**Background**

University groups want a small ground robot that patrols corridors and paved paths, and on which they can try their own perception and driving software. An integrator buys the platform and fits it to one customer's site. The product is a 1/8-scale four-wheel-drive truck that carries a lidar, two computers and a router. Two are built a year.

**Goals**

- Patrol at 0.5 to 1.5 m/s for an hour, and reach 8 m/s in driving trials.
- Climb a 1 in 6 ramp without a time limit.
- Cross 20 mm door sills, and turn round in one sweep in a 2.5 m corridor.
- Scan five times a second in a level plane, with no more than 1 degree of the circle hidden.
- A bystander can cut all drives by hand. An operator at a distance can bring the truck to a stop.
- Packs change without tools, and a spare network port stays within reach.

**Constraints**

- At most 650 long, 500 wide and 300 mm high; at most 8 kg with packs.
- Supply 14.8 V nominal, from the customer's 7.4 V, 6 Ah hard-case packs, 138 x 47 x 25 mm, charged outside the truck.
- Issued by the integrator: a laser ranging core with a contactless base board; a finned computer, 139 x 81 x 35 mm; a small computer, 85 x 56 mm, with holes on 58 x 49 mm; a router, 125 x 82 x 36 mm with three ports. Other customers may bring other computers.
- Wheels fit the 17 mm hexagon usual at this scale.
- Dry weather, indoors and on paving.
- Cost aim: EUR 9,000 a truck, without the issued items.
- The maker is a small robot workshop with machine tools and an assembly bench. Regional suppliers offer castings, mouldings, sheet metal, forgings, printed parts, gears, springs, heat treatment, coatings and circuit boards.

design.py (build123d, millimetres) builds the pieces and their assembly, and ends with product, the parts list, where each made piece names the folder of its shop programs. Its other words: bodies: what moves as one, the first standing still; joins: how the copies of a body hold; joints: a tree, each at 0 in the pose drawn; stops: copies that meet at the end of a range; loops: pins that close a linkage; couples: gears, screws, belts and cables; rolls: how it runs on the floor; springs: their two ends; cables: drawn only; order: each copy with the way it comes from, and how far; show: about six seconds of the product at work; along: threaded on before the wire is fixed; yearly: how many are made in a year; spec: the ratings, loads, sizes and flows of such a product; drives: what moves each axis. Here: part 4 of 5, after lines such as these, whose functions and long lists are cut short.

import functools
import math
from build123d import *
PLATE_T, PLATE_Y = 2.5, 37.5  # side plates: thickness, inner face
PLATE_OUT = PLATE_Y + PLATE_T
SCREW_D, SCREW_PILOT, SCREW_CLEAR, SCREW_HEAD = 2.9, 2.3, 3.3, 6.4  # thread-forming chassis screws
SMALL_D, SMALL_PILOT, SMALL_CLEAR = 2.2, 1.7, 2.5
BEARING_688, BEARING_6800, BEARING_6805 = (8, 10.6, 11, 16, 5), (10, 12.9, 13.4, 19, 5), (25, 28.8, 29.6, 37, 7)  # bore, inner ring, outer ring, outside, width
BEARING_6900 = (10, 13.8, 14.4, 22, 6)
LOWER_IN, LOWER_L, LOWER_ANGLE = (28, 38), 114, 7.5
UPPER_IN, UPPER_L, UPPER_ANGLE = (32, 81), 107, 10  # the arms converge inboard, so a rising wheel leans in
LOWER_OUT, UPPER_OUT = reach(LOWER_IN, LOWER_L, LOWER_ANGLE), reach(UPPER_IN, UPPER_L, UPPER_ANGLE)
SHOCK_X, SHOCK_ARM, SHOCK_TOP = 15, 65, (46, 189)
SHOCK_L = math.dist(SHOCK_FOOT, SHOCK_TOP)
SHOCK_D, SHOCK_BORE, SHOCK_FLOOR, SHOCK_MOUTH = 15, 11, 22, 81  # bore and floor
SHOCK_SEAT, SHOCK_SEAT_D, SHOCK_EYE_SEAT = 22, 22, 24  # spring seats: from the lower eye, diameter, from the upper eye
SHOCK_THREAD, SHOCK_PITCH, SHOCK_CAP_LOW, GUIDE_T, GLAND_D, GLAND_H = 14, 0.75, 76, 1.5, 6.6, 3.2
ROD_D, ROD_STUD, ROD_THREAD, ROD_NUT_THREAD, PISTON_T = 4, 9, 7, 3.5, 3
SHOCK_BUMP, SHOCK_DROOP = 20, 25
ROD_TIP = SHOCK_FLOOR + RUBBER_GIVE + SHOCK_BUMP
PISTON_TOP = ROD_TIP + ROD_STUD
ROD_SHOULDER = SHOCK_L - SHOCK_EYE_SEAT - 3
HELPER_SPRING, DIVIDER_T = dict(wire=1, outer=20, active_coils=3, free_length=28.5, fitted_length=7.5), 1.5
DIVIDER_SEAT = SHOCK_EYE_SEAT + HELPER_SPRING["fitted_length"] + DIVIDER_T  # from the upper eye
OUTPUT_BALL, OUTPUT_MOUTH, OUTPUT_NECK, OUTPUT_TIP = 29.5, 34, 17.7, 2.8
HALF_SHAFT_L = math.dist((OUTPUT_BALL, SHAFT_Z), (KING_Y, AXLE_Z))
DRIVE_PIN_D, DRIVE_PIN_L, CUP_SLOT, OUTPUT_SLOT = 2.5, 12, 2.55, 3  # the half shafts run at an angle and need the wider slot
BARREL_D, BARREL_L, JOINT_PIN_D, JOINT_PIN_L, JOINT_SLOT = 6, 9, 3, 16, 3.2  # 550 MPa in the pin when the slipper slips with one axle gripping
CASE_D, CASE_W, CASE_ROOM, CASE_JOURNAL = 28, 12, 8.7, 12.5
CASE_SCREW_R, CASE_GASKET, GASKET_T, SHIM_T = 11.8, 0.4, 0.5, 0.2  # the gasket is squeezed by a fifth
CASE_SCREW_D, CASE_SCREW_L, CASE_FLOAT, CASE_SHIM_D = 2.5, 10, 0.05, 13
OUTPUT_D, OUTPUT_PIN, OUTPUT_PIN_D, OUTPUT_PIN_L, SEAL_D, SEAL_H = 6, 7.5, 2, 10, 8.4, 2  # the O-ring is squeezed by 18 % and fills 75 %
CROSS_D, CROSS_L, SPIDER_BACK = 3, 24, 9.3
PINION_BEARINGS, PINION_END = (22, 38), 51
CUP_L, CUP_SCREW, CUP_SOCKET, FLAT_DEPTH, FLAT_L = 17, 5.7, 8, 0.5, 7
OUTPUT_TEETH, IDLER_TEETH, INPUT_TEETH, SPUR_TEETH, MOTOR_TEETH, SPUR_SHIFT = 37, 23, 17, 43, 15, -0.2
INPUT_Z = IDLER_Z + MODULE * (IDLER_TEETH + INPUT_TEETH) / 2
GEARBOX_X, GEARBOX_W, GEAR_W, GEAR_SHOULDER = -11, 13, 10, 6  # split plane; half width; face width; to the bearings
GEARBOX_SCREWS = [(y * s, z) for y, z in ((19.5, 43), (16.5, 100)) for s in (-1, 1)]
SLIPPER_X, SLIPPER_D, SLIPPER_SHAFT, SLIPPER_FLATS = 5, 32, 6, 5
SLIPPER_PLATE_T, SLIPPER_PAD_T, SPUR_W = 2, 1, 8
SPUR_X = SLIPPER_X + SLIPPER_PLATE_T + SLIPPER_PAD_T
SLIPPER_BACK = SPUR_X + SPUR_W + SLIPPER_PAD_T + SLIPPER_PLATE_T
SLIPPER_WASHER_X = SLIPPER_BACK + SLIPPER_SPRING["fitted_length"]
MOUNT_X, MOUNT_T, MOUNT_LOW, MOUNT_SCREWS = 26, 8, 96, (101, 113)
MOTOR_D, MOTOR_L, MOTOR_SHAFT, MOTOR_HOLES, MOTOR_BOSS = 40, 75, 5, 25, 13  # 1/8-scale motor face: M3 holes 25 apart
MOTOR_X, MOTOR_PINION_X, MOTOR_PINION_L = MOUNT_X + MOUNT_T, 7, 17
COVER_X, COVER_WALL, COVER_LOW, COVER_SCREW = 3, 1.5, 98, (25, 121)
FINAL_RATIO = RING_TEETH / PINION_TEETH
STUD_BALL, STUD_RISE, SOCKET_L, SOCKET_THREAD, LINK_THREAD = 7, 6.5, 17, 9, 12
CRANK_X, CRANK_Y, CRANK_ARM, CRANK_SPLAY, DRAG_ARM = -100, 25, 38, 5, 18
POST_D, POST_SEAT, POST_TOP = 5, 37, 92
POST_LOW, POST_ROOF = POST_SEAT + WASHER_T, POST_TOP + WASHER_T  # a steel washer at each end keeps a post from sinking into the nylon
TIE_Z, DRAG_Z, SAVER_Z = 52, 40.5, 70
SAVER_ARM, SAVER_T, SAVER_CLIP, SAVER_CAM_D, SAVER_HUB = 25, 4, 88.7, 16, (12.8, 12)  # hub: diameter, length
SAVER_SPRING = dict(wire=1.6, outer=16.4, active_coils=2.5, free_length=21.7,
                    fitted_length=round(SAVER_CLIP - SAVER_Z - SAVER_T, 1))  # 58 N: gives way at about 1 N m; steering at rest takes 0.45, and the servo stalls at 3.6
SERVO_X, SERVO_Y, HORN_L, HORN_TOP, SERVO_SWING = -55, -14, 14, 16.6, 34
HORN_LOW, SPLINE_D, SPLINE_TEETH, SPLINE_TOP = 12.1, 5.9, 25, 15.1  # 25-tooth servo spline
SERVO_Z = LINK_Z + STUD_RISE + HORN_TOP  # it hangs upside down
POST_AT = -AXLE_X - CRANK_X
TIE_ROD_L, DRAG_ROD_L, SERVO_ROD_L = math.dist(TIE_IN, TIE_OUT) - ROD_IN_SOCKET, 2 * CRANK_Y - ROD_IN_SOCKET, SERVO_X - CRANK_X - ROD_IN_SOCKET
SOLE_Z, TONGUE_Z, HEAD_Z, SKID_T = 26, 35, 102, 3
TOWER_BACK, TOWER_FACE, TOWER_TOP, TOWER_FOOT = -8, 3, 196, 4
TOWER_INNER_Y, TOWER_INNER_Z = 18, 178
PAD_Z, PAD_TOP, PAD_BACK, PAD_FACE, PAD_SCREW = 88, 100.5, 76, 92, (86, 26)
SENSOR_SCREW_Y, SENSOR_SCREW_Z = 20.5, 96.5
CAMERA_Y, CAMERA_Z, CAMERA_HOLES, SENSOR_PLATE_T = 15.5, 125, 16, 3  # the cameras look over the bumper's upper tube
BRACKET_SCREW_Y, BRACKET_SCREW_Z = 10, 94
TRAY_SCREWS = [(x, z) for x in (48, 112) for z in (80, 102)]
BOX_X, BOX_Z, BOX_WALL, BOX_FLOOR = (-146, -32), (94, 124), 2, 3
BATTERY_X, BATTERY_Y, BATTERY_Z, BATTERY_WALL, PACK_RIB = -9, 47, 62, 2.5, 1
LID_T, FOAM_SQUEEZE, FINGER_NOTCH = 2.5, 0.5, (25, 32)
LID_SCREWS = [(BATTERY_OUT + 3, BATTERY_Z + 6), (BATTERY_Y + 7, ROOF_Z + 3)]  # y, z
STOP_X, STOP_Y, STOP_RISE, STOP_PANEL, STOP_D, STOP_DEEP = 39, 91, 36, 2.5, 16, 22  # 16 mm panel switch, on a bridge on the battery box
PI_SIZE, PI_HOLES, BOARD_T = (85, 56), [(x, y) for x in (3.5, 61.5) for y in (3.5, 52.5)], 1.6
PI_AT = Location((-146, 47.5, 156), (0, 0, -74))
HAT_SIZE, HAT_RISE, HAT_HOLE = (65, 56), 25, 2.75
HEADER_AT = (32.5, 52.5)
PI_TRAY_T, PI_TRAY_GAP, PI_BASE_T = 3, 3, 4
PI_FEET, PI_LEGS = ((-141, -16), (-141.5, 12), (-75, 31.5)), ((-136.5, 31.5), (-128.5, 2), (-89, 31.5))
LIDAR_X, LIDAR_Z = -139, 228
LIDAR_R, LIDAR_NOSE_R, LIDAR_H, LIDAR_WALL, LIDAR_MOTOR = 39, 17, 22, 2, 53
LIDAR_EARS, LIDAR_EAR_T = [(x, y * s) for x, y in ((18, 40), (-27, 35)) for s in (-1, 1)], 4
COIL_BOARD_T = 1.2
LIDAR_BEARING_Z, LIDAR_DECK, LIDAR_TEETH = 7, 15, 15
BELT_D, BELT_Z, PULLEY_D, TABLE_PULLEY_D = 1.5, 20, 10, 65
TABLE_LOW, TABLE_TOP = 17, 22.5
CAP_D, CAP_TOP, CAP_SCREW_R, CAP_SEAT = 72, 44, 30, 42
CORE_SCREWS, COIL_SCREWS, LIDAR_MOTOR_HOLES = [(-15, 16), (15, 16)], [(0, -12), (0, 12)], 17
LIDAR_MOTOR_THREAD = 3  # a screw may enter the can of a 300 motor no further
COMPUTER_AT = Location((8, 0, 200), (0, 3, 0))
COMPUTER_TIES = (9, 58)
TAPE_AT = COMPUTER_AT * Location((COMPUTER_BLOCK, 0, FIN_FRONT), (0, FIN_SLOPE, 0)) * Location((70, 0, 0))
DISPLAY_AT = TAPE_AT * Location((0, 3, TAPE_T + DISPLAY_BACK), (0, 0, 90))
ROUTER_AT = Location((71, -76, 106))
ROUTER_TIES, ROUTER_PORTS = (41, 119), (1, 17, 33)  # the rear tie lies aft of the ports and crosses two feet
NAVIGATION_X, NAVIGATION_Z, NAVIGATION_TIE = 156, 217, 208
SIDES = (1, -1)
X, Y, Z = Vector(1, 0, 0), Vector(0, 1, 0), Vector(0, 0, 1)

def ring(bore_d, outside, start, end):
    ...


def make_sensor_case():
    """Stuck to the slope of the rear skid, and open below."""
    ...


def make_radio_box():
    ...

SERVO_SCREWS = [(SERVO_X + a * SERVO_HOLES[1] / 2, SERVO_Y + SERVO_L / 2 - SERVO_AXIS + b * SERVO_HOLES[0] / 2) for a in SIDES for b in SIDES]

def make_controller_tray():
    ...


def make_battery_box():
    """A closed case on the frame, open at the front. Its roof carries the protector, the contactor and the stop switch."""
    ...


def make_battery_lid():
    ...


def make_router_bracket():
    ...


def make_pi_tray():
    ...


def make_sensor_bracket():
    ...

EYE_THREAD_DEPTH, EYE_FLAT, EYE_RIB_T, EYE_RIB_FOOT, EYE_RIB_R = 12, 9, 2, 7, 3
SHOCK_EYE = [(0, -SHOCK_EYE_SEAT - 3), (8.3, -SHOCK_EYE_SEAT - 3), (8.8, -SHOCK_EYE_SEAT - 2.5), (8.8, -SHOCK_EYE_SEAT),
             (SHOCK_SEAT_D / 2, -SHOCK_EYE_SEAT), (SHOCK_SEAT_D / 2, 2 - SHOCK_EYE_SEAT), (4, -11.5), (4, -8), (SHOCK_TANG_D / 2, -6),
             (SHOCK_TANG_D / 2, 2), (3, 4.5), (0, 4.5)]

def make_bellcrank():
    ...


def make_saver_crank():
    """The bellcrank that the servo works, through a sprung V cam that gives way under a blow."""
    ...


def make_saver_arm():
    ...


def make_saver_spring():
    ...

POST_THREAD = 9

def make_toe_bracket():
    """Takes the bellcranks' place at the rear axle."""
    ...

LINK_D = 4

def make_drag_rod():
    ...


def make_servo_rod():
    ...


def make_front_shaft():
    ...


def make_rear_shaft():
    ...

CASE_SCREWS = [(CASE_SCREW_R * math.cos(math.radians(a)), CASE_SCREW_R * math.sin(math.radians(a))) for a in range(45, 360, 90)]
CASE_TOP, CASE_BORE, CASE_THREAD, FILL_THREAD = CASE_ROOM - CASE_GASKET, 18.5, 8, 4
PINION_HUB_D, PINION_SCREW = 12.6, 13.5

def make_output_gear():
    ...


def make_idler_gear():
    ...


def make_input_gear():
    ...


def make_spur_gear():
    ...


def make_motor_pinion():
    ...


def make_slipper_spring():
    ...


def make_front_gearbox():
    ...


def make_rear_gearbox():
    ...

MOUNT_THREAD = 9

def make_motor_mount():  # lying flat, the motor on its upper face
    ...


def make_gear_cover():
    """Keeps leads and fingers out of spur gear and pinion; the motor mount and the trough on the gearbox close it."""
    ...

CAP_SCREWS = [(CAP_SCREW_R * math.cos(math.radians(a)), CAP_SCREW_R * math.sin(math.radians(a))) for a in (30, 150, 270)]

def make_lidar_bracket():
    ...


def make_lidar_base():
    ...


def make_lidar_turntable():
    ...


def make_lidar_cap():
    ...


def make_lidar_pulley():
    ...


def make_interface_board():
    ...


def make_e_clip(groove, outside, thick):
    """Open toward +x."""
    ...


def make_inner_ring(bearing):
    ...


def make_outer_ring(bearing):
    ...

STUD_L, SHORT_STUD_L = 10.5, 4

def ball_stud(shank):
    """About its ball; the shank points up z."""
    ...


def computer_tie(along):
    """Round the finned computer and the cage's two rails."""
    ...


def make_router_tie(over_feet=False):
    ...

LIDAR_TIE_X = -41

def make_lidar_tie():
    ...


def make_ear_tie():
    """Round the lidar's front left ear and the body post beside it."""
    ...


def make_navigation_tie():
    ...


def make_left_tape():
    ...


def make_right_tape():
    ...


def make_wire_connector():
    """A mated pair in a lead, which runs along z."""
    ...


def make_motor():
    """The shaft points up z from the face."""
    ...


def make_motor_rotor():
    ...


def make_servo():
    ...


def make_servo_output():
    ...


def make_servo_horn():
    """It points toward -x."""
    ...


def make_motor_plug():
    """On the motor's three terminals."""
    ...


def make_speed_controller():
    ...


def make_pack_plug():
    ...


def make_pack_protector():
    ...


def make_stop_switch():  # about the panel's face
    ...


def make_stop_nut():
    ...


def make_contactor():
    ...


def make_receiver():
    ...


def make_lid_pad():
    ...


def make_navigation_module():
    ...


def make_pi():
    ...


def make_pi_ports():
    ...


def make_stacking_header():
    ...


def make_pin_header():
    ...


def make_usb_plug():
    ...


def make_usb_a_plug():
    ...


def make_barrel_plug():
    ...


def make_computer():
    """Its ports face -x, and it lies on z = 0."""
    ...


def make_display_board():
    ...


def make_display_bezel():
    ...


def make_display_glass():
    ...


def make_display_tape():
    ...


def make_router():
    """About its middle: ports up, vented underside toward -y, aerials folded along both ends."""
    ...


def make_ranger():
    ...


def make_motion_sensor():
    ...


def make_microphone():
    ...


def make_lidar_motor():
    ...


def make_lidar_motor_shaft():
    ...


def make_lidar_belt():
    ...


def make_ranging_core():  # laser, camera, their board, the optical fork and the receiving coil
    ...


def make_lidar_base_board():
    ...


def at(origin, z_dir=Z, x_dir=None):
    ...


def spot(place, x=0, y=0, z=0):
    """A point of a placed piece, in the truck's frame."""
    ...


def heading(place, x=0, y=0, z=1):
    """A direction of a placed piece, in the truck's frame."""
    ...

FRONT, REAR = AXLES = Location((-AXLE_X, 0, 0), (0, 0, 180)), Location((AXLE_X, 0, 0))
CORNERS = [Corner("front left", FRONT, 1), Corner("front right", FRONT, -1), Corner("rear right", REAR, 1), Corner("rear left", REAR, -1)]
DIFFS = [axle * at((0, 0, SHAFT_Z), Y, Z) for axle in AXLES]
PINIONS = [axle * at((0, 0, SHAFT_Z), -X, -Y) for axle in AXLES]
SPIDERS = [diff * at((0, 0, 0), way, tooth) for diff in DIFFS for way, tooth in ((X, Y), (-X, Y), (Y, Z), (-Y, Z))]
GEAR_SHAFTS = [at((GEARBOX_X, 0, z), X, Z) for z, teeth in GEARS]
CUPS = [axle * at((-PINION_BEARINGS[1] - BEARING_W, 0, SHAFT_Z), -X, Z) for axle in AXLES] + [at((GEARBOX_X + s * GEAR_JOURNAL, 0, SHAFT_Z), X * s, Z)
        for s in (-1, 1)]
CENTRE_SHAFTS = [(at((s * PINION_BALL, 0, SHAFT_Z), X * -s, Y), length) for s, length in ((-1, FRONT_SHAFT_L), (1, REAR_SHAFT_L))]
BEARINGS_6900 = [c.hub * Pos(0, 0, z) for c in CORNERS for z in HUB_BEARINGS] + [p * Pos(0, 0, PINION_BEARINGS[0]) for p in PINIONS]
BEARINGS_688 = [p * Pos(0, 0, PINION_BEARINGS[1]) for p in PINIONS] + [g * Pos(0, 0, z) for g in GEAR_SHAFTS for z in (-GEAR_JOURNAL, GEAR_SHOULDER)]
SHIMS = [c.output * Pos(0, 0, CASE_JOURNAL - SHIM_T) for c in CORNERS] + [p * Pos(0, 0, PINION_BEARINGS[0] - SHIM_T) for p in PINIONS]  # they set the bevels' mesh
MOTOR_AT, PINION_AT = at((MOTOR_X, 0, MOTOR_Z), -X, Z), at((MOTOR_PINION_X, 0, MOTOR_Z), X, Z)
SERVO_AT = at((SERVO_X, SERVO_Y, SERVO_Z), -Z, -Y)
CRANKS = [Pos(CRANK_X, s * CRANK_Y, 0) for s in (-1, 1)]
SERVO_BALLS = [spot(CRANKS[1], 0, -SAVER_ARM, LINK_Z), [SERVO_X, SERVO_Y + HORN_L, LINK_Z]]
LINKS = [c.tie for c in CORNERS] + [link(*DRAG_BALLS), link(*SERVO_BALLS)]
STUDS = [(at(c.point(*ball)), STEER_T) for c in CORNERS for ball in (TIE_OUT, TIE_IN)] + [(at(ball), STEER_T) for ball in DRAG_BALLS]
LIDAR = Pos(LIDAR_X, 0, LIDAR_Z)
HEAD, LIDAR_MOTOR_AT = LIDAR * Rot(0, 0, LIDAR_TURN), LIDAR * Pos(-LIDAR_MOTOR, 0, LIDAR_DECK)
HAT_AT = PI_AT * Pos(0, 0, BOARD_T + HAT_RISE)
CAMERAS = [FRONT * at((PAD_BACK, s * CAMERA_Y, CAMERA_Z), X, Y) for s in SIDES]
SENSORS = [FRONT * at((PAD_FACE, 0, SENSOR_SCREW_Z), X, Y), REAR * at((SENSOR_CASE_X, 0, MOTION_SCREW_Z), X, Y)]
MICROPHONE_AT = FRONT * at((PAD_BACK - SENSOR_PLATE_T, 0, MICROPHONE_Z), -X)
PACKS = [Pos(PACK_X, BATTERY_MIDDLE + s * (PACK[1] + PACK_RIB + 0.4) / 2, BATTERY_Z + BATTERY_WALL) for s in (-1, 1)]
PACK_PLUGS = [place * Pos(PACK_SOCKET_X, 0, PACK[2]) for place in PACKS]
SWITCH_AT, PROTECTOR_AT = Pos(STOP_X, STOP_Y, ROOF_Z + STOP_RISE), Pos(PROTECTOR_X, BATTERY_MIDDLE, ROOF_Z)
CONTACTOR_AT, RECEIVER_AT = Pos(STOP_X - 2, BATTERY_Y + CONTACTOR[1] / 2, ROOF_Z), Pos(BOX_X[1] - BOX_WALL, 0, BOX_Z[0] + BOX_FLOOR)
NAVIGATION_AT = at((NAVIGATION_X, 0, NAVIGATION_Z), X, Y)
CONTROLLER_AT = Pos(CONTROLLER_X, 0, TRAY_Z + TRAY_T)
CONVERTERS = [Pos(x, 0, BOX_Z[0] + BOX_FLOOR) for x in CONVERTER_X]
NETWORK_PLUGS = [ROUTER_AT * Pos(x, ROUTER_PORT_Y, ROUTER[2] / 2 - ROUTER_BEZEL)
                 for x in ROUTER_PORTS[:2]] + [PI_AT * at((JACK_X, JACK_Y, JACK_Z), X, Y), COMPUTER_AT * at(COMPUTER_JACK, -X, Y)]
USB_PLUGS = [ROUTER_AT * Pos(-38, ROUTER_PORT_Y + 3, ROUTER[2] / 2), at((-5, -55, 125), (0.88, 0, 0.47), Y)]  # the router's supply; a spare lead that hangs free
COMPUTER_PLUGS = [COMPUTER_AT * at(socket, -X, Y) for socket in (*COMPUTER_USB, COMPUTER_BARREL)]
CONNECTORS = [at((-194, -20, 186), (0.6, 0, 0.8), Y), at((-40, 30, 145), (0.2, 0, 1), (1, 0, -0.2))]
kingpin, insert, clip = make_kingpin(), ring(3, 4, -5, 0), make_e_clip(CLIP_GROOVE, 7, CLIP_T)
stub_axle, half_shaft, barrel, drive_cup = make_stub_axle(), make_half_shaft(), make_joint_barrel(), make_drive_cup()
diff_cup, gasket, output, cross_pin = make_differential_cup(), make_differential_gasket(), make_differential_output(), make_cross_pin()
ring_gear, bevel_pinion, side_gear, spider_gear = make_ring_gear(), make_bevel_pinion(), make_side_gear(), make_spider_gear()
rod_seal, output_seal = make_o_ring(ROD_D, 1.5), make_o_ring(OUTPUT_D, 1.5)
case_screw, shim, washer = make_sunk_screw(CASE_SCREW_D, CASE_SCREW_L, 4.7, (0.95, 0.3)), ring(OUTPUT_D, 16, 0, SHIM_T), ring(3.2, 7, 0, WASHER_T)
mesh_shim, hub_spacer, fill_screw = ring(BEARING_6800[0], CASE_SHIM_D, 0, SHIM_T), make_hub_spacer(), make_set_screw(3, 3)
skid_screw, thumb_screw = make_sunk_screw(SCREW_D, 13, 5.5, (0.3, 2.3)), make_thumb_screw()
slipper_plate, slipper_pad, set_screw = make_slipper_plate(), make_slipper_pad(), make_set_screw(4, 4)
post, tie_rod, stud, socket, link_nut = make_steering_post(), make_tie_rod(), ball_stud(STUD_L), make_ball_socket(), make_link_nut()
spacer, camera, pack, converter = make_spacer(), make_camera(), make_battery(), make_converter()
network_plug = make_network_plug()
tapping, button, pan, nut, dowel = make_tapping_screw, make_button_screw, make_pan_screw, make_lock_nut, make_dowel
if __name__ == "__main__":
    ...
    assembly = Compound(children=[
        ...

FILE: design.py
        *[c.hub * at((-JOINT_PIN_L / 2, 0, 0), X) * dowel(JOINT_PIN_D, JOINT_PIN_L) for c in CORNERS],  # Joint pin
        *[c.barrel * barrel for c in CORNERS],  # Joint barrel
        *[c.half_shaft * half_shaft for c in CORNERS],  # Half shaft
        *[place * at((0, -DRIVE_PIN_L / 2, z), Y, X) * dowel(DRIVE_PIN_D, DRIVE_PIN_L) for place, z in [(c.half_shaft, HALF_SHAFT_L) for c in CORNERS] + [(p, z) for p, length in CENTRE_SHAFTS for z in (0, length)]],  # Drive pin
        *[place * make_inner_ring(BEARING_688) for place in BEARINGS_688],  # Bearing inner ring
        *[place * make_outer_ring(BEARING_688) for place in BEARINGS_688],  # Bearing outer ring
        *[place * make_inner_ring(BEARING_6900) for place in BEARINGS_6900],  # Large bearing inner ring
        *[place * make_outer_ring(BEARING_6900) for place in BEARINGS_6900],  # Large bearing outer ring

        *[diff * diff_cup for diff in DIFFS],  # Differential cup
        *[diff * Pos(0, 0, CASE_ROOM - GASKET_T) * gasket for diff in DIFFS],  # Differential gasket
        *[diff * Rot(0, 0, -90) * ring_gear for diff in DIFFS],  # Ring gear
        *[diff * Pos(x, y, CASE_W) * case_screw for diff in DIFFS for x, y in CASE_SCREWS],  # Case screw
        *[diff * at((CASE_D / 2 - 0.2, 0, -OUTPUT_PIN), X) * fill_screw for diff in DIFFS],  # Fill screw
        *[place * mesh_shim for place in SHIMS],  # Mesh shim
        *[diff * at((0, 0, 0), way, notch) * cross_pin for diff in DIFFS for way, notch in ((X, Z), (Y, -Z))],  # Cross pin
        *[place * spider_gear for place in SPIDERS],  # Spider gear
        *[place * Pos(0, 0, SPIDER_BACK) * washer for place in SPIDERS],  # Spider washer
        *[c.output * side_gear for c in CORNERS],  # Side gear
        *[c.output * Pos(0, 0, CASE_ROOM - SHIM_T) * shim for c in CORNERS],  # Side gear shim
        *[c.output * Pos(0, 0, CASE_ROOM + SEAL_H / 2) * output_seal for c in CORNERS],  # Output seal
        *[c.output * output for c in CORNERS],  # Differential output
        *[c.output * at((-OUTPUT_PIN_L / 2, 0, OUTPUT_PIN), X) * dowel(OUTPUT_PIN_D, OUTPUT_PIN_L) for c in CORNERS],  # Output pin
        *[c.output * Pos(0, 0, CASE_JOURNAL) * make_inner_ring(BEARING_6800) for c in CORNERS],  # Case bearing inner ring
        *[c.output * Pos(0, 0, CASE_JOURNAL) * make_outer_ring(BEARING_6800) for c in CORNERS],  # Case bearing outer ring
        *[place * bevel_pinion for place in PINIONS],  # Bevel pinion
        *[place * drive_cup for place in CUPS],  # Drive cup
        *[place * at((8 - FLAT_DEPTH, 0, CUP_SCREW), X) * set_screw for place in CUPS],  # Cup screw
        CENTRE_SHAFTS[0][0] * make_front_shaft(),  # Front shaft-1
        CENTRE_SHAFTS[1][0] * make_rear_shaft(),  # Rear shaft-1

        Location() * make_front_gearbox(),  # Front gearbox-1
        Location() * make_rear_gearbox(),  # Rear gearbox-1

        *[at((GEARBOX_X + 6, y, z), X) * tapping(16) for y, z in GEARBOX_SCREWS],  # Gearbox screw
        GEAR_SHAFTS[0] * make_output_gear(),  # Output gear-1
        GEAR_SHAFTS[1] * make_idler_gear(),  # Idler gear-1
        GEAR_SHAFTS[2] * make_input_gear(),  # Input gear-1
        *[at((x, 0, INPUT_Z), X, Z) * slipper_plate for x in (SLIPPER_X, SLIPPER_BACK - SLIPPER_PLATE_T)],  # Slipper plate
        *[at((x, 0, INPUT_Z), X, Z) * slipper_pad for x in (SPUR_X - SLIPPER_PAD_T, SPUR_X + SPUR_W)],  # Slipper pad
        at((SPUR_X, 0, INPUT_Z), X, Z) * make_spur_gear(),  # Spur gear-1
        at((SLIPPER_BACK, 0, INPUT_Z), X, Z) * make_slipper_spring(),  # Slipper spring-1
        at((SLIPPER_WASHER_X, 0, INPUT_Z), X, Z) * ring(5.3, 10, 0, 1),  # Slipper washer-1
        at((SLIPPER_WASHER_X + 1, 0, INPUT_Z), X, Z) * nut(5),  # Slipper nut-1
        at((MOUNT_X, 0, 0), X, Y) * make_motor_mount(),  # Motor mount-1
        *[at((MOUNT_X + MOUNT_T / 2, s * PLATE_OUT, z), Y * s) * button(10) for s in (-1, 1) for z in MOUNT_SCREWS],  # Mount screw
        Location() * make_gear_cover(),  # Gear cover-1
        *[at((MOTOR_X, s * COVER_SCREW[0], COVER_SCREW[1]), X) * tapping(16) for s in SIDES],  # Cover screw
        MOTOR_AT * make_motor(),  # Motor-1
        MOTOR_AT * make_motor_rotor(),  # Motor rotor-1
        MOTOR_AT * make_motor_plug(),  # Motor plug-1
        *[MOTOR_AT * Pos(0, s * MOTOR_HOLES / 2, MOUNT_T) * button(12) for s in SIDES],  # Motor screw
        PINION_AT * make_motor_pinion(),  # Motor pinion-1
        PINION_AT * at((6, 0, PINION_SCREW), X) * set_screw,  # Pinion screw-1

        *[crank * post for crank in CRANKS],  # Steering post
        *[crank * Pos(0, 0, z) * washer for z in (POST_SEAT, POST_TOP) for crank in CRANKS],  # Post washer
        *[crank * at((0, 0, SOLE_Z), -Z) * button(18) for crank in CRANKS],  # Lower post screw
        *[crank * Pos(0, 0, BOX_Z[0] + BOX_FLOOR) * button(12) for crank in CRANKS],  # Upper post screw
        CRANKS[0] * make_bellcrank(),  # Bellcrank-1
        CRANKS[1] * make_saver_crank(),  # Saver crank-1
        CRANKS[1] * make_saver_arm(),  # Saver arm-1
        CRANKS[1] * Pos(0, 0, SAVER_CLIP - SAVER_SPRING["fitted_length"]) * make_saver_spring(),  # Saver spring-1
        CRANKS[1] * Pos(0, 0, SAVER_CLIP) * make_e_clip(8, 16, 1),  # Saver clip-1
        REAR * make_toe_bracket(),  # Toe bracket-1
        *[REAR * at((POST_AT, s * CRANK_Y, SOLE_Z), -Z) * tapping(22) for s in SIDES],  # Toe bracket screw
        *[c.tie[1] * tie_rod for c in CORNERS],  # Tie rod
        LINKS[4][1] * make_drag_rod(),  # Drag rod-1
        LINKS[5][1] * make_servo_rod(),  # Servo rod-1
        *[place * socket for first, rod, second in LINKS for place in (first, second)],  # Ball socket
        *[place * Pos(0, 0, SOCKET_L) * link_nut for first, rod, second in LINKS for place in (first, second)],  # Link nut
        *[place * stud for place, arm in STUDS],  # Ball stud
        *[place * Pos(0, 0, STUD_RISE + arm) * nut(3) for place, arm in STUDS],  # Stud nut
        *[at(ball, way) * ball_stud(SHORT_STUD_L) for ball, way in zip(SERVO_BALLS[::-1], (Z, -Z))],  # Horn stud
        CRANKS[1] * Pos(0, -SAVER_ARM, SAVER_Z + SAVER_T) * insert,  # Saver insert-1
        Location() * make_radio_box(),  # Radio box-1
        SERVO_AT * make_servo(),  # Servo-1
        SERVO_AT * make_servo_output(),  # Servo output-1
        SERVO_AT * make_servo_horn(),  # Servo horn-1
        SERVO_AT * Pos(0, 0, HORN_TOP) * button(6),  # Horn screw-1
        RECEIVER_AT * make_receiver(),  # Receiver-1
        *[Pos(x, y, SERVO_Z) * tapping(9.5) for x, y in SERVO_SCREWS],  # Servo screw

        Location() * make_controller_tray(),  # Controller tray-1
        CONTROLLER_AT * make_speed_controller(),  # Speed controller-1
        Location() * make_router_bracket(),  # Router bracket-1
        Location() * make_battery_box(),  # Battery box-1
        *[at((x, s * (PLATE_OUT + 3.5), z), Y * s) * tapping(16) for s in (-1, 1) for x, z in TRAY_SCREWS],  # Tray screw
        *[place * pack for place in PACKS],  # Battery
        Location() * make_battery_lid(),  # Battery lid-1
        Location() * make_lid_pad(),  # Lid pad-1
        *[at((BATTERY_X, y, z), -X) * insert for y, z in LID_SCREWS],  # Lid insert
        *[at((BATTERY_X - LID_T, y, z), -X) * thumb_screw for y, z in LID_SCREWS],  # Lid screw
        *[place * make_pack_plug() for place in PACK_PLUGS],  # Pack plug
        PROTECTOR_AT * make_pack_protector(),  # Pack protector-1
        SWITCH_AT * make_stop_switch(),  # Stop switch-1
        SWITCH_AT * make_stop_nut(),  # Stop nut-1
        CONTACTOR_AT * make_contactor(),  # Contactor-1
        NAVIGATION_AT * make_navigation_module(),  # Navigation module-1
        CONVERTERS[0] * converter,  # Converter 5 V-1
        CONVERTERS[1] * converter,  # Converter 12 V-1

        Location() * make_pi_tray(),  # Pi tray-1
        *[Pos(x, y, BOX_Z[1] + PI_BASE_T) * tapping(13) for x, y in PI_FEET],  # Pi tray screw
        PI_AT * make_pi(),  # Pi-1
        PI_AT * make_pi_ports(),  # Pi ports-1
        *[PI_AT * at((x, y, -PI_TRAY_GAP - PI_TRAY_T), -Z) * pan(2.5, 12) for x, y in PI_HOLES],  # Pi screw
        *[PI_AT * Pos(x, y, BOARD_T) * spacer for x, y in PI_HOLES],  # Spacer
        PI_AT * Pos(*HEADER_AT, BOARD_T) * make_stacking_header(),  # Stacking header-1
        HAT_AT * Pos(*HEADER_AT, BOARD_T) * make_pin_header(),  # Pin header-1
        HAT_AT * make_interface_board(),  # Interface board-1
        *[HAT_AT * Pos(x, y, BOARD_T) * pan(2.5, 6) for x, y in PI_HOLES],  # Board screw

        LIDAR * make_lidar_bracket(),  # Lidar bracket-1
        *[FRONT * at((TOWER_BACK - 4, s * TOWER_INNER_Y, TOWER_INNER_Z), -X) * tapping(13) for s in SIDES],  # Lidar bracket screw
        LIDAR * make_lidar_base(),  # Lidar base-1
        *[LIDAR * Pos(x, y, LIDAR_EAR_T) * tapping(13) for x, y in LIDAR_EARS],  # Lidar screw
        LIDAR * make_lidar_base_board(),  # Lidar base board-1
        *[LIDAR * at((x, y, -COIL_BOARD_T), -Z) * tapping(6.5, SMALL_D) for x, y in COIL_SCREWS],  # Coil screw
        LIDAR * Pos(0, 0, LIDAR_BEARING_Z) * make_inner_ring(BEARING_6805),  # Lidar bearing inner ring-1
        LIDAR * Pos(0, 0, LIDAR_BEARING_Z) * make_outer_ring(BEARING_6805),  # Lidar bearing outer ring-1
        HEAD * make_lidar_turntable(),  # Lidar turntable-1
        HEAD * make_ranging_core(),  # Ranging core-1
        *[HEAD * Pos(x, y, TABLE_TOP + 2) * tapping(6.5, SMALL_D) for x, y in CORE_SCREWS],  # Core screw
        HEAD * make_lidar_cap(),  # Lidar cap-1
        *[HEAD * Pos(x, y, CAP_SEAT) * tapping(9.5, SMALL_D) for x, y in CAP_SCREWS],  # Cap screw
        LIDAR_MOTOR_AT * make_lidar_motor(),  # Lidar motor-1
        LIDAR_MOTOR_AT * make_lidar_motor_shaft(),  # Lidar motor shaft-1
        *[LIDAR_MOTOR_AT * Pos(0, s * LIDAR_MOTOR_HOLES / 2, 2) * pan(2, 4) for s in SIDES],  # Lidar motor screw
        LIDAR * Pos(-LIDAR_MOTOR, 0, 0) * make_lidar_pulley(),  # Lidar pulley-1
        LIDAR * Pos(0, 0, BELT_Z) * make_lidar_belt(),  # Lidar belt-1
        LIDAR * at((LIDAR_TIE_X, 0, 0), X, Y) * make_lidar_tie(),  # Lidar tie-1
        Pos(0, 0, LIDAR_Z - 7.1) * make_ear_tie(),  # Ear tie-1

        FRONT * make_sensor_bracket(),  # Sensor bracket-1
        *[FRONT * at((PAD_BACK - SENSOR_PLATE_T, s * BRACKET_SCREW_Y, BRACKET_SCREW_Z), -X) * tapping(13) for s in SIDES],  # Sensor bracket screw
        CAMERAS[0] * camera,  # Infrared camera-1
        CAMERAS[1] * camera,  # Colour camera-1
        *[place * at((s * CAMERA_HOLES / 2, 0, -SENSOR_PLATE_T), -Z) * pan(2, 6) for place in CAMERAS for s in SIDES],  # Camera screw
        MICROPHONE_AT * make_microphone(),  # Microphone-1
        SENSORS[0] * make_ranger(),  # Ultrasonic ranger-1
        REAR * make_sensor_case(),  # Sensor case-1
        SENSORS[1] * make_motion_sensor(),  # Motion sensor-1
        *[place * Pos(s * SENSOR_SCREW_Y, 0, BOARD_T) * tapping(6.5, SMALL_D) for place in SENSORS for s in SIDES],  # Sensor screw

        COMPUTER_AT * make_computer(),  # Computer-1
        COMPUTER_AT * at((COMPUTER_TIES[0], 0, 0), X, Y) * computer_tie(COMPUTER_TIES[0]),  # Front computer tie-1
        COMPUTER_AT * at((COMPUTER_TIES[1], 0, 0), X, Y) * computer_tie(COMPUTER_TIES[1]),  # Rear computer tie-1
        TAPE_AT * make_display_tape(),  # Display tape-1
        DISPLAY_AT * make_display_board(),  # Display board-1
        DISPLAY_AT * make_display_bezel(),  # Display bezel-1
        DISPLAY_AT * make_display_glass(),  # Display glass-1
        ROUTER_AT * make_router(),  # Router-1
        at((ROUTER_TIES[0], 0, 0), X, Y) * make_router_tie(),  # Front router tie-1
        at((ROUTER_TIES[1], 0, 0), X, Y) * make_router_tie(True),  # Rear router tie-1
        *[place * network_plug for place in NETWORK_PLUGS],  # Network plug
        *[place * make_usb_plug() for place in USB_PLUGS],  # USB C plug
        *[place * make_usb_a_plug() for place in COMPUTER_PLUGS[:2]],  # USB A plug
        COMPUTER_PLUGS[2] * make_barrel_plug(),  # Barrel plug-1
        *[place * make_wire_connector() for place in CONNECTORS],  # Wire connector
        Location() * make_left_tape(),  # Left tape-1
        Location() * make_right_tape(),  # Right tape-1
        Pos(NAVIGATION_X, 0, NAVIGATION_TIE) * make_navigation_tie(),  # Navigation tie-1
    ])


# ======== The product

def some(piece, *numbers):
    return [f"{piece}-{n}" for n in numbers]


def share(piece, k, each=1):
    """The copies of a piece that belong to corner or axle number k, counted from 0."""
    return some(piece, *range(k * each + 1, (k + 1) * each + 1))


def one(k, *pieces):
    return [f"{piece}-{k + 1}" for piece in pieces]


def made(names, material, finish, **more):
    return {name: {"folder": name.lower().replace(" ", "_"), "material": material, "finish": finish, **more} for name in names}


def standard(size, *names):
    return {name: {"bought": size} for name in names}


def black(size, *names):
    return {name: {"bought": size, "finish": "blackened steel"} for name in names}


def unit(size, material, finish, grams, **more):
    return {"bought": size, "material": material, "finish": finish, "grams": grams, **more}


def thread(male, d, pitch, start, end):
    return {"male": male, "d": d, "pitch": pitch, "from": list(start), "to": list(end)}


def axial(male, d, pitch, start, end):
    return thread(male, d, pitch, (0, 0, start), (0, 0, end))


BEVEL_SET, SPIDER_SET = "bevel gear set 29:9, module 1.4, hardened", "differential bevel gear, module 0.9, sintered steel"
BALL_JOINT, DISPLAY = "ball joint 7 mm, M3 stud, M4 socket", "LCD module 16 x 2, 80 x 36, 5 V, with I2C adapter for 3.3 V logic"
MOTOR, SERVO = "sensored brushless motor 40 x 75, 2200 rpm/V, 14.8 V 100 A", "standard steering servo 40 x 20, digital, metal gears, 6 V, 2 N m, 3 A stalled"
SMALL_MOTOR, PI = "small brushed DC motor 300, 6 V, 5000 rpm, knurled 2 mm shaft", "single-board computer 85 x 56, Raspberry Pi 4 type, 5 V 3 A"
RED, STEEL, BLACK = "#a3141c anodised aluminium", "blackened steel", "black plastic"

PIECES = {
    **made(["Ring bulkhead", "Cup bulkhead", "Shock tower", "Body mount", "Skid", "Front bumper", "Rear bumper", "Cage", "Lower arm", "Upper arm",
            "Hub carrier", "Knuckle", "Spring divider", "Front gearbox", "Rear gearbox", "Gear cover", "Bellcrank",
            "Saver crank", "Saver arm", "Toe bracket", "Radio box", "Controller tray", "Router bracket", "Battery box", "Battery lid", "Pi tray",
            "Lidar bracket", "Lidar base", "Lidar turntable", "Sensor bracket"], "PA12", BLACK),
    **made(["Sensor case"], "PA12", "#c4c2bc paint"),
    **made(["Rim"], "PA12", "#3a3226 paint"),
    **made(["Lidar cap", "Lidar pulley"], "PA12", "#f03c1a paint"),
    **made(["Left plate", "Right plate", "Pin brace"], "aluminium 6061-T6", "#6b635c anodised aluminium"),
    **made(["Motor mount"], "aluminium 6061-T6", "#6b635c anodised aluminium",
           threads=[thread(False, 3, 0.5, (s * PLATE_Y, y, MOUNT_T / 2), (s * (PLATE_Y - MOUNT_THREAD), y, MOUNT_T / 2)) for s in SIDES for y in MOUNT_SCREWS]),
    **made(["Wheel hexagon", "Hub spacer"], "aluminium 6061-T6", "aluminium"),
    **made(["Differential cup"], "aluminium 6061-T6", "aluminium",
           threads=[*[thread(False, CASE_SCREW_D, 0.45, (x, y, CASE_TOP), (x, y, CASE_TOP - CASE_THREAD)) for x, y in CASE_SCREWS],
                    thread(False, 3, 0.5, (CASE_D / 2, 0, -OUTPUT_PIN), (CASE_D / 2 - FILL_THREAD, 0, -OUTPUT_PIN))]),
    **made(["Shock body"], "aluminium 6061-T6", RED, threads=[axial(True, SHOCK_THREAD, SHOCK_PITCH, SHOCK_MOUTH, SHOCK_CAP_LOW - 1)]),
    **made(["Shock cap"], "aluminium 6061-T6", RED, threads=[axial(False, SHOCK_THREAD, SHOCK_PITCH, SHOCK_CAP_LOW, SHOCK_MOUTH)]),
    **made(["Shock eye"], "aluminium 6061-T6", RED, threads=[axial(False, ROD_D, 0.7, SHOCK_EYE[0][1], SHOCK_EYE[0][1] + EYE_THREAD_DEPTH - 3)]),
    **made(["Shock rod"], "stainless steel 303", "stainless steel",
           threads=[axial(True, 3, 0.5, ROD_TIP, PISTON_TOP - 2), axial(True, ROD_D, 0.7, ROD_SHOULDER + ROD_THREAD, ROD_SHOULDER - ROD_NUT_THREAD)]),
    **made(["Piston", "Rod guide"], "acetal (POM)", "white plastic"),
    **made(["Shock spring", "Front shock spring", "Helper spring", "Slipper spring", "Saver spring"], "spring steel", STEEL),
    **made(["Long pin", "Middle pin", "Short pin", "Steering post"], "stainless steel 303", "stainless steel"),
    **made(["Stub axle", "Half shaft", "Joint barrel", "Front shaft", "Rear shaft", "Drive cup", "Differential output", "Cross pin", "Output gear",
            "Idler gear", "Input gear", "Spur gear", "Motor pinion"], "alloy steel 42CrMo4", STEEL),
    **{name: made([name], "stainless steel 304", "stainless steel",
                  threads=[axial(True, LINK_D, 0.7, 0, LINK_THREAD), axial(True, LINK_D, 0.7, length, length - LINK_THREAD)])[name]
       for name, length in (("Tie rod", TIE_ROD_L), ("Drag rod", DRAG_ROD_L), ("Servo rod", SERVO_ROD_L))},
    **made(["Slipper plate"], "stainless steel 304", "stainless steel"),
    **made(["Slipper pad"], "cork", "brown cork"),
    **made(["Differential gasket"], "rubber NBR", "black rubber"),
    **made(["Interface board"], "FR4", "#12806a plastic"),

    **black("TAPPING 2.9x9.5", "Servo screw"),
    **black("TAPPING 2.9x13", "Plate screw", "Tower screw", "Body mount screw", "Bumper screw", "Lidar screw", "Pi tray screw",
            "Lidar bracket screw", "Sensor bracket screw"),
    **black("TAPPING 2.9x16", "Bulkhead screw", "Brace screw", "Cage screw", "Gearbox screw", "Cover screw", "Tray screw"),
    **black("TAPPING 2.9x22", "Toe bracket screw"),
    **standard("TAPPING 2.2x6.5", "Coil screw", "Core screw", "Sensor screw"), **black("TAPPING 2.2x9.5", "Cap screw"),
    # Set screws, kingpins, the horn's stud, and the screws of horn, differentials, motor, mount and steering posts go in with thread locker.
    **black("ISO7380 M3x6", "Horn screw"), **black("ISO7380 M3x10", "Mount screw"), **black("ISO7380 M3x12", "Motor screw", "Upper post screw"),
    **black("ISO7380 M3x18", "Lower post screw"),
    **standard("ISO7045 M2x4", "Lidar motor screw"), **standard("ISO7045 M2x6", "Camera screw"), **standard("ISO7045 M2.5x6", "Board screw"),
    **standard("ISO7045 M2.5x12", "Pi screw"),
    **standard("ISO4026 M4x4", "Cup screw", "Pinion screw"), **standard("ISO4026 M3x3", "Fill screw"),
    **standard("ISO10511 M3", "Piston nut", "Stud nut"), **standard("ISO4035 M4", "Link nut", "Eye nut"), **standard("ISO7040 M5", "Slipper nut"),
    **black("ISO7040 M6", "Wheel nut"),
    **standard("ISO7089 M3", "Spider washer", "Post washer"), **standard("ISO7089 M5", "Slipper washer"), **standard("INSERT M3x5", "Kingpin insert", "Lid insert", "Saver insert"),
    **black("DIN6799 3.2", "E-clip"), **black("DIN6799 8", "Saver clip"),
    **standard("ISO2338 2.5x16", "Hexagon pin"), "Output pin": unit("hardened dowel pin ISO 8734 2 x 10", "hardened steel", "steel", 0.25),
    "Joint pin": unit("hardened dowel pin ISO 8734 3 x 16", "hardened steel", "steel", 0.9), **standard("ISO2338 3x10", "Bulkhead dowel"),
    "Drive pin": unit("hardened dowel pin ISO 8734 2.5 x 12", "hardened steel", "steel", 0.46),
    **standard("ORING 4x1.5", "Rod seal"), **standard("ORING 6x1.5", "Output seal"),
    **standard("BEARING 688", "Bearing inner ring", "Bearing outer ring"),
    **standard("BEARING 6900", "Large bearing inner ring", "Large bearing outer ring"),
    **standard("BEARING 6800", "Case bearing inner ring", "Case bearing outer ring"),
    **standard("BEARING 6805", "Lidar bearing inner ring", "Lidar bearing outer ring"),
    "Kingpin": unit("shoulder screw 4 x 6, M3, 12.9", "steel", STEEL, 1.7, threads=[axial(True, 3, 0.5, -1.5, -7)]),
    "Case screw": unit("countersunk screw ISO 7046 M2.5 x 10", "steel", STEEL, 0.4, threads=[axial(True, CASE_SCREW_D, 0.45, -1.1, -CASE_SCREW_L)]),
    "Skid screw": unit("countersunk thread-forming screw 2.9 x 13", "steel", STEEL, 0.5, threads=[axial(True, SCREW_D, -1.1, -1.3, -13)]),
    "Lid screw": unit("knurled thumb screw DIN 653 M3 x 8", "steel", STEEL, 2.6, threads=[axial(True, 3, 0.5, 0, -8)]),
    "Mesh shim": unit("shim ring 10 x 13 x 0.2", "steel", "steel", 0.09),
    "Bump rubber": unit("shock bump rubber 11 x 4 x 8", "rubber", "black rubber", 0.8),
    "Lid pad": unit("self-adhesive foam pad 44 x 35 x 5", "foam", "grey foam", 0.4),
    "Side gear shim": unit("shim ring 6 x 16 x 0.2", "steel", "steel", 0.3),
    "Spacer": unit("hexagon standoff M2.5 x 25, female-female, 5 across flats, brass", "brass", "brass", 4,
                   threads=[axial(False, 2.5, 0.45, 0, 7), axial(False, 2.5, 0.45, HAT_RISE, HAT_RISE - 7)]),
    "Ball stud": unit(BALL_JOINT, "steel", "steel", 2.4, threads=[axial(True, 3, 0.5, STUD_RISE, STUD_RISE + STUD_L)]),
    "Horn stud": unit(BALL_JOINT, "steel", "steel", 2, threads=[axial(True, 3, 0.5, STUD_RISE, STUD_RISE + SHORT_STUD_L)]),
    "Ball socket": unit(BALL_JOINT, "PA6", BLACK, 0.6, threads=[axial(False, LINK_D, 0.7, SOCKET_L, SOCKET_L - SOCKET_THREAD)]),
    "Ring gear": unit(BEVEL_SET, "hardened steel", STEEL, 38), "Bevel pinion": unit(BEVEL_SET, "hardened steel", STEEL, 15),
    "Side gear": unit(SPIDER_SET, "hardened steel", STEEL, 4), "Spider gear": unit(SPIDER_SET, "hardened steel", STEEL, 1),
    "Tyre": unit("pin-tread truck tyre 152 x 83", "rubber", "#2a2b2e rubber", 210),
    "Tyre insert": unit("foam tyre insert 137 x 83 x 72", "foam", "grey foam", 35),
    "Motor": unit(MOTOR, "aluminium", "black paint", 300,
                  threads=[thread(False, 3, 0.5, (0, s * MOTOR_HOLES / 2, 0), (0, s * MOTOR_HOLES / 2, -6)) for s in SIDES]),
    "Motor rotor": unit(MOTOR, "steel", "steel", 110),
    "Servo": unit(SERVO, "ABS", BLACK, 55),
    "Servo output": unit(SERVO, "steel", "steel", 1.2, threads=[axial(False, 3, 0.5, SPLINE_TOP, SPLINE_TOP - 6)]),
    "Servo horn": unit("aluminium servo horn, 25-tooth spline, M3 hole at 14", "aluminium", "aluminium", 2,
                       threads=[thread(False, 3, 0.5, (-HORN_L, 0, HORN_TOP), (-HORN_L, 0, HORN_LOW))]),
    "Receiver": unit("radio control receiver 2.4 GHz, serial output with link-loss flag, built-in aerial, 5 V", "ABS", BLACK, 6),
    "Motor plug": unit("three-pole motor plug 120 A, on its leads", "PA6", "#e0b020 plastic", 6),
    "Speed controller": unit("brushless speed controller for 4 cells, 25 V 150 A, with brake, 6 V 5 A servo supply and low-voltage cut-off", "aluminium", "black paint", 150),
    "Battery": unit("lithium-polymer pack 7.4 V 6000 mAh 50 C, hard case 138 x 47 x 25, with a keyed socket for poles, cell tap and thermistor",
                    "ABS", BLACK, 320),
    "Pack plug": unit("keyed two-pole battery plug 120 A, with cell tap and thermistor contacts", "PA6", "#e0b020 plastic", 9),
    "Pack protector": unit("protection board 4S in an insulating case: under-voltage, over-current and temperature cut-off, 100 A main fuse, 10 A auxiliary fuse", "ABS", BLACK, 55),
    "Stop switch": unit("emergency stop 16 mm, mushroom head 30, twist release, 2 NC contacts 30 V 1 A", "PA6", "#c81e1e plastic", 16,
                        threads=[axial(True, STOP_D, 1, -1, -9.5)]),
    "Stop nut": unit("ring nut M16 x 1 for a panel switch", "PA6", BLACK, 0.5, threads=[axial(False, STOP_D, 1, -STOP_PANEL, -STOP_PANEL - 4)]),
    "Contactor": unit("power relay 30 V DC 150 A, normally open, 12 V coil with suppressor diode", "PBT", BLACK, 85),
    "Navigation module": unit("GNSS receiver and inertial sensor module, 5 V", "FR4", "#d8b9a0 paint", 18),
    "Converter 5 V": unit("step-down converter 5 V 8 A, with three fused outlets", "aluminium", "black paint", 30),
    "Converter 12 V": unit("step-down converter 12 V 3 A, fused", "aluminium", "black paint", 30),
    "Pi": unit(PI, "FR4", "#1f8a4c paint", 26), "Pi ports": unit(PI, "steel", "nickel", 20),
    "Stacking header": unit("stacking header 2 x 20, 2.54 pitch, 22.5 tall", "PBT", BLACK, 8),
    "Pin header": unit("GPIO pin strip 2 x 20, 2.54 pitch", "PBT", BLACK, 2),
    "Computer": unit("fanless single-board server 139 x 81 x 35, ZimaBoard type, 12 V 3 A", "aluminium", "#55564e paint", 278),
    "Display board": unit(DISPLAY, "FR4", "#12806a paint", 16), "Display bezel": unit(DISPLAY, "steel", "black paint", 6),
    "Display glass": unit(DISPLAY, "glass", "#2a3350 paint", 12),
    "Display tape": unit("double-sided foam tape 19 x 40 x 1", "foam", "grey foam", 0.3),
    "Router": unit("travel router 125 x 82 x 36, 5 V 4 A", "ABS", "#33383d plastic", 245),
    "Network plug": unit("RJ45 plug with boot, on its patch lead", "PVC", "#f2dc1e plastic", 4),
    "USB C plug": unit("USB C plug, on its lead", "PVC", BLACK, 2), "USB A plug": unit("USB A plug, on its lead", "PVC", BLACK, 3),
    "Barrel plug": unit("DC plug 5.5 x 2.5, on its lead", "PVC", BLACK, 3),
    "Wire connector": unit("keyed wire-to-wire connector, mated pair", "PA6", "white plastic", 0.5),
    "Colour camera": unit("USB camera module 24 x 23, 5 V", "ABS", BLACK, 12,
                          threads=[thread(False, 2, 0.4, (s * CAMERA_HOLES / 2, 0, 0), (s * CAMERA_HOLES / 2, 0, 4)) for s in SIDES]),
    "Infrared camera": unit("infrared camera module 24 x 23, I2C, 5 V", "ABS", BLACK, 12,
                            threads=[thread(False, 2, 0.4, (s * CAMERA_HOLES / 2, 0, 0), (s * CAMERA_HOLES / 2, 0, 4)) for s in SIDES]),
    "Microphone": unit("electret microphone 9.7 x 6.7 with built-in amplifier, 5 V", "aluminium", "black paint", 1),
    "Ultrasonic ranger": unit("ultrasonic ranger 45 x 21, 5 V", "aluminium", "aluminium", 9),
    "Motion sensor": unit("passive infrared motion sensor, 5 V", "HDPE", "#c9c6bd plastic", 8),
    "Lidar motor": unit(SMALL_MOTOR, "steel", "zinc steel", 21,
                        threads=[thread(False, 2, 0.4, (0, s * LIDAR_MOTOR_HOLES / 2, 0), (0, s * LIDAR_MOTOR_HOLES / 2, -LIDAR_MOTOR_THREAD)) for s in SIDES]),
    "Lidar motor shaft": unit(SMALL_MOTOR, "steel", "steel", 0.25),
    # Stretched 3.6 %, the belt pulls 1 N a run
    "Lidar belt": unit("round drive belt 1.5 mm, endless, 230 long", "TPU", "#f08a1e rubber", 0.5),
    "Ranging core": unit("laser triangulation ranging core, class 1, with optical fork and receiving coil", "PC", BLACK, 35),
    "Lidar base board": unit("lidar base board with sending coil and data photodiode, 5 V", "FR4", "#1f8a4c paint", 8),
    **{name: unit(f"cable tie 3.6 x {length}, nylon, 180 N", "PA6", "white plastic", 1.2, flexible=True)
       for name, length in (("Lidar tie", 200), ("Ear tie", 150), ("Navigation tie", 200), ("Front computer tie", 300), ("Rear computer tie", 300),
                            ("Front router tie", 300), ("Rear router tie", 300))},
    **{name: unit("insulating tape 19 wide, wound", "PVC", "#d6d426 plastic", grams, flexible=True) for name, grams in (("Left tape", 3), ("Right tape", 1.5))},
}
PIECES["Steering post"]["threads"] = [axial(False, 3, 0.5, POST_LOW, POST_LOW + POST_THREAD), axial(False, 3, 0.5, POST_TOP, POST_TOP - POST_THREAD)]

BODIES, JOINS, JOINTS, STOPS, LOOPS, COUPLES, SPRINGS = {"frame": ["Left plate-1"]}, [], [], [], [], [], []


def joint(name, on, copies, place, axis, kind="hinge", **more):
    """A body and the joint that carries it, both of one name."""
    BODIES[name] = copies
    JOINTS.append({"name": name, "type": kind, "on": on, "moves": name, "at": list(place), "axis": list(axis), **more})


def couple(follows, drive, ratio, follower, driver):
    COUPLES.append({"follows": follows, "drive": drive, "ratio": ratio, "between": [follower, driver]})


def ball_link(name, k, rod, on, to):
    """Link number k: a ball joint on one body, and a second ball that closes the loop to another."""
    first, middle, second = LINKS[k]
    joint(name, on, [rod, *share("Ball socket", k, 2), *share("Link nut", k, 2)], spot(first), heading(first), "ball",
          range={"tilt": [-60, 60], "lean": [-32, 32], "turn": [-8, 8]})
    LOOPS.append({"between": [name, to], "type": "ball", "at": spot(second), "axis": heading(second)})


def studs(*numbers):
    return some("Ball stud", *numbers) + some("Stud nut", *numbers)


def arm_angle(stroke):
    """How far a lower arm rises while its shock shortens by stroke."""
    span = math.dist(LOWER_IN, SHOCK_TOP)
    corner = lambda length: math.degrees(math.acos((span ** 2 + SHOCK_ARM ** 2 - length ** 2) / (2 * span * SHOCK_ARM)))
    return round(corner(SHOCK_L) - corner(SHOCK_L - stroke), 2)


# Drive line: motor, slipper, gearbox, centre shafts, differentials. 20.1 to 1: 7.8 N m at the axles at 100 A, and 12.9 m/s unloaded.
joint("motor", "frame", ["Motor rotor-1", "Motor pinion-1", "Pinion screw-1"], spot(MOTOR_AT), X)
joint("slipper", "frame", ["Input gear-1", "Spur gear-1", "Slipper spring-1", "Slipper washer-1", "Slipper nut-1", *some("Slipper plate", 1, 2),
                           *some("Slipper pad", 1, 2), *some("Bearing inner ring", 7, 8)], spot(GEAR_SHAFTS[2]), X)
joint("idler", "frame", ["Idler gear-1", *some("Bearing inner ring", 5, 6)], spot(GEAR_SHAFTS[1]), X)
joint("gearbox output", "frame", ["Output gear-1", *some("Drive cup", 3, 4), *some("Cup screw", 3, 4), *some("Bearing inner ring", 3, 4)],
      spot(GEAR_SHAFTS[0]), X)
for k, end in enumerate(("front", "rear")):
    joint(f"{end} shaft", "frame", [f"{end.title()} shaft-1", *share("Drive pin", k + 2, 2)], spot(CENTRE_SHAFTS[k][0]), X)
    joint(f"{end} pinion", "frame", one(k, "Bevel pinion", "Drive cup", "Cup screw", "Bearing inner ring") + [f"Large bearing inner ring-{k + 9}", f"Mesh shim-{k + 5}"],
          spot(PINIONS[k], z=PINION_BEARINGS[0]), X)
    joint(f"{end} differential", "frame",
          one(k, "Differential cup", "Differential gasket", "Ring gear", "Fill screw") + [name for piece in ("Case screw", "Spider gear", "Spider washer")
                  for name in share(piece, k, 4)]
          + [name for piece in ("Cross pin", "Side gear", "Side gear shim", "Output seal", "Differential output", "Output pin",
                                "Case bearing inner ring", "Mesh shim") for name in share(piece, k, 2)], spot(DIFFS[k]), Y)
couple("rear pinion", "rear differential", FINAL_RATIO, "Bevel pinion-2", "Ring gear-2")
couple("rear shaft", "rear pinion", 1, "Drive pin-7", "Drive cup-2")
couple("gearbox output", "rear shaft", 1, "Drive cup-4", "Drive pin-8")
couple("front shaft", "gearbox output", 1, "Drive pin-6", "Drive cup-3")
couple("front pinion", "front shaft", 1, "Drive cup-1", "Drive pin-5")

couple("front differential", "front pinion", 1 / FINAL_RATIO, "Ring gear-1", "Bevel pinion-1")
couple("idler", "gearbox output", -OUTPUT_TEETH / IDLER_TEETH, "Idler gear-1", "Output gear-1")
couple("slipper", "idler", -IDLER_TEETH / INPUT_TEETH, "Input gear-1", "Idler gear-1")
couple("motor", "slipper", -SPUR_TEETH / MOTOR_TEETH, "Motor pinion-1", "Spur gear-1")

# Steering: servo, link, saver, drag link, bellcrank
joint("servo", "frame", ["Servo output-1", "Servo horn-1", "Horn screw-1", "Horn stud-1"], spot(SERVO_AT), Z, range=[-SERVO_SWING, SERVO_SWING])
joint("bellcrank", "frame", ["Bellcrank-1", *studs(2, 9)], spot(CRANKS[0], z=TIE_Z), Z)
joint("saver", "frame", ["Saver crank-1", "Saver arm-1", "Saver spring-1", "Saver clip-1", "Saver insert-1", "Horn stud-2", *studs(4, 10)], spot(CRANKS[1], z=TIE_Z), Z)
ball_link("drag link", 4, "Drag rod-1", "bellcrank", "saver")
ball_link("servo link", 5, "Servo rod-1", "saver", "servo")

# The four corners. At 1 g of braking or drive the skids are still clear; in a flat landing they touch before the bump rubbers, and spare the arms
MAIN_SPRINGS = some("Front shock spring", 1, 2) + some("Shock spring", 1, 2)
for k, c in enumerate(CORNERS):
    arm, upper, hub, king, wheel, shock, rod, divider, barrel, shaft = (f"{c.name} {link_name}" for link_name in (
        "suspension", "upper arm", "carrier", "kingpin", "wheel", "shock", "damper", "divider", "barrel", "half shaft"))
    diff, pin_axis, clips = ("front differential", "rear differential")[k // 2], c.way(c.side, 0, 0), share("E-clip", k, 12)
    joint(arm, "frame", one(k, "Lower arm") + share("Middle pin", k, 2)[1:] + clips[4:6], c.point(0, *LOWER_IN), pin_axis,
          range=[arm_angle(-SHOCK_DROOP), arm_angle(SHOCK_BUMP)], lifted=True, holds_by="load")
    joint(upper, "frame", one(k, "Upper arm"), c.point(0, *UPPER_IN), pin_axis)
    joint(hub, arm, one(k, "Hub carrier") + share("Short pin", k, 3)[:2] + clips[6:10], c.point(0, *LOWER_OUT), pin_axis)
    joint(king, hub, one(k, "Knuckle") + share("Kingpin", k, 2) + share("Kingpin insert", k, 2)
          + share("Large bearing outer ring", k, 2) + studs(2 * k + 1), spot(c.hub), Z)
    joint(wheel, king, one(k, "Stub axle", "Joint pin", "Wheel hexagon", "Hexagon pin", "Rim", "Tyre", "Tyre insert",
                           "Wheel nut", "Hub spacer") + share("Large bearing inner ring", k, 2), spot(c.wheel), Y)
    joint(barrel, wheel, one(k, "Joint barrel"), spot(c.hub), c.way(1, 0, 0))
    joint(shaft, barrel, one(k, "Half shaft", "Drive pin"), spot(c.hub), heading(c.barrel))
    joint(shock, arm, one(k, "Shock body", "Shock cap", "Rod guide") + share("Rod seal", k, 2), spot(c.shock), pin_axis)
    joint(rod, shock, one(k, "Shock rod", "Shock eye", "Eye nut", "Piston", "Piston nut"),
          spot(c.shock, z=SHOCK_MOUTH), heading(c.shock), "slide", range=[-SHOCK_BUMP, SHOCK_DROOP], lifted=True)
    # In droop the helper spring opens and slides the divider down the rod, by 15 at most; both springs then still press with 3 N or more
    joint(divider, rod, one(k, "Spring divider", "Bump rubber"), spot(c.shock, z=SHOCK_L - DIVIDER_SEAT), heading(c.shock), "slide", range=[-SHOCK_BUMP, 0])
    ball_link(f"{c.name} tie rod", k, f"Tie rod-{k + 1}", king, ("bellcrank", "saver", "frame", "frame")[k])
    LOOPS += [{"between": [upper, hub], "at": c.point(0, *UPPER_OUT), "axis": pin_axis},
              {"between": [rod, "frame"], "at": spot(c.shock, z=SHOCK_L), "axis": pin_axis},
              {"between": [diff, shaft], "type": "slot", "at": spot(c.output, z=OUTPUT_BALL), "axis": [0, 0, 1], "along": heading(c.output)}]
    STOPS += [{"joint": rod, "at": -SHOCK_BUMP, "between": one(k, "Bump rubber", "Shock cap")},
              {"joint": rod, "at": SHOCK_DROOP, "between": one(k, "Piston", "Rod guide")},
              {"joint": divider, "at": -SHOCK_BUMP, "between": one(k, "Bump rubber", "Shock cap")},
              {"joint": divider, "at": 0, "between": one(k, "Spring divider", "Shock eye")}]
    SPRINGS += [{"copy": MAIN_SPRINGS[k], "from": [shock, spot(c.shock, z=SHOCK_SEAT)], "to": [divider, spot(c.shock, z=SHOCK_L - DIVIDER_SEAT)]},
                {"copy": f"Helper spring-{k + 1}", "from": [divider, spot(c.shock, z=SHOCK_L - DIVIDER_SEAT + DIVIDER_T)],
                 "to": [rod, spot(c.shock, z=SHOCK_L - SHOCK_EYE_SEAT)]}]
    couple(wheel, diff, 1, *one(k, "Half shaft", "Differential output"))
    JOINS += [[*one(k, "Tyre", "Rim"), "glue"], [*one(k, "Drive pin", "Half shaft"), "press"], [*one(k, "Joint pin", "Stub axle"), "press"],
              [*one(k, "Hexagon pin", "Stub axle"), "press"]]
    # The knurled inserts are pressed in hot, and the nylon flows round them
    JOINS += [[insert_name, f"Knuckle-{k + 1}", "press"] for insert_name in share("Kingpin insert", k, 2)]
JOINS += [[f"Drive pin-{n}", shaft_name, "press"] for n, shaft_name in ((5, "Front shaft-1"), (6, "Front shaft-1"), (7, "Rear shaft-1"), (8, "Rear shaft-1"))]
JOINS += [[name, f"Cup bulkhead-{k + 1}", "press"] for k in (0, 1) for name in share("Bulkhead dowel", k, 2)] + [["Saver insert-1", "Saver arm-1", "press"]]

# Lidar
joint("lidar", "frame", ["Lidar turntable-1", "Lidar cap-1", "Ranging core-1", "Lidar bearing inner ring-1", *some("Core screw", 1, 2),
                         *some("Cap screw", 1, 2, 3)], spot(LIDAR), Z)
joint("lidar motor", "frame", ["Lidar motor shaft-1", "Lidar pulley-1"], spot(LIDAR_MOTOR_AT), Z)
COUPLES.append({"follows": "lidar motor", "drive": "lidar", "between": ["Lidar pulley-1", "Lidar turntable-1"], "belt": "Lidar belt-1"})
JOINS += [["Lidar pulley-1", "Lidar motor shaft-1", "press"], ["Lidar bearing inner ring-1", "Lidar turntable-1", "glue"],
          ["Lidar bearing outer ring-1", "Lidar base-1", "glue"]]

# Units that are stuck on, tied on or plugged in. The glue is thin double-sided tape, which is drawn only under the display
JOINS += [[a, b, "glue"] for a, b in (("Speed controller-1", "Controller tray-1"), ("Converter 5 V-1", "Radio box-1"),
                                      ("Converter 12 V-1", "Radio box-1"), ("Contactor-1", "Battery box-1"), ("Pack protector-1", "Battery box-1"),
                                      ("Receiver-1", "Radio box-1"), ("Lid pad-1", "Battery lid-1"),
                                      ("Navigation module-1", "Cage-1"), ("Sensor case-1", "Skid-2"),
                                      ("Microphone-1", "Sensor bracket-1"), ("Display tape-1", "Computer-1"), ("Display board-1", "Display tape-1"),
                                      ("Left tape-1", "Radio box-1"), ("Right tape-1", "Radio box-1"))]
JOINS += [[tie, held, "tie"] for tie in ("Front computer tie-1", "Rear computer tie-1") for held in ("Computer-1", "Cage-1")]
JOINS += [[tie, held, "tie"] for tie in ("Front router tie-1", "Rear router tie-1")
          for held in ("Router-1", "Router bracket-1")] + [["Lidar tie-1", "Lidar base-1", "tie"], ["Navigation tie-1", "Cage-1", "tie"]]
JOINS += [["Ear tie-1", held, "tie"] for held in ("Lidar bracket-1", "Body mount-1")]
# Plugs are held by their latches and contact springs and come out by hand; the lid's inserts are pressed in hot
JOINS += [[plug, socket_name, "press"]
          for plug, socket_name in zip([*share("Network plug", 0, 4), "USB C plug-1", *some("USB A plug", 1, 2), "Barrel plug-1", "Motor plug-1"],
                                       ("Router-1", "Router-1", "Pi ports-1", "Computer-1", "Router-1", *["Computer-1"] * 3, "Motor-1"))]
JOINS += [[*one(k, "Pack plug", "Battery"), "press"] for k in (0, 1)] + [[name, "Battery box-1", "press"] for name in some("Lid insert", 1, 2)]
JOINS += [["Stacking header-1", "Interface board-1", "solder"], ["Pin header-1", "Interface board-1", "solder"], ["Pi ports-1", "Pi-1", "solder"],
          *[[*one(k, "Slipper pad", "Slipper plate"), "glue"] for k in (0, 1)]]


# ---- Order of assembly

def put(copies, way=None, travel=30, **more):
    return {"put": copies if isinstance(copies, list) else [copies],
            **({"from": [round(v, 6) for v in way], "travel": travel} if way is not None else {}), **more}


def route(copies, *moves):
    return put(copies, path=[[round(v, 4) for v in move] for move in moves])


def group(name, *steps):
    return {"group": name, "steps": list(steps)}


def back(way):
    return [-v for v in way]


def bearing(n, kind="Bearing"):
    return [f"{kind} inner ring-{n}", f"{kind} outer ring-{n}"]
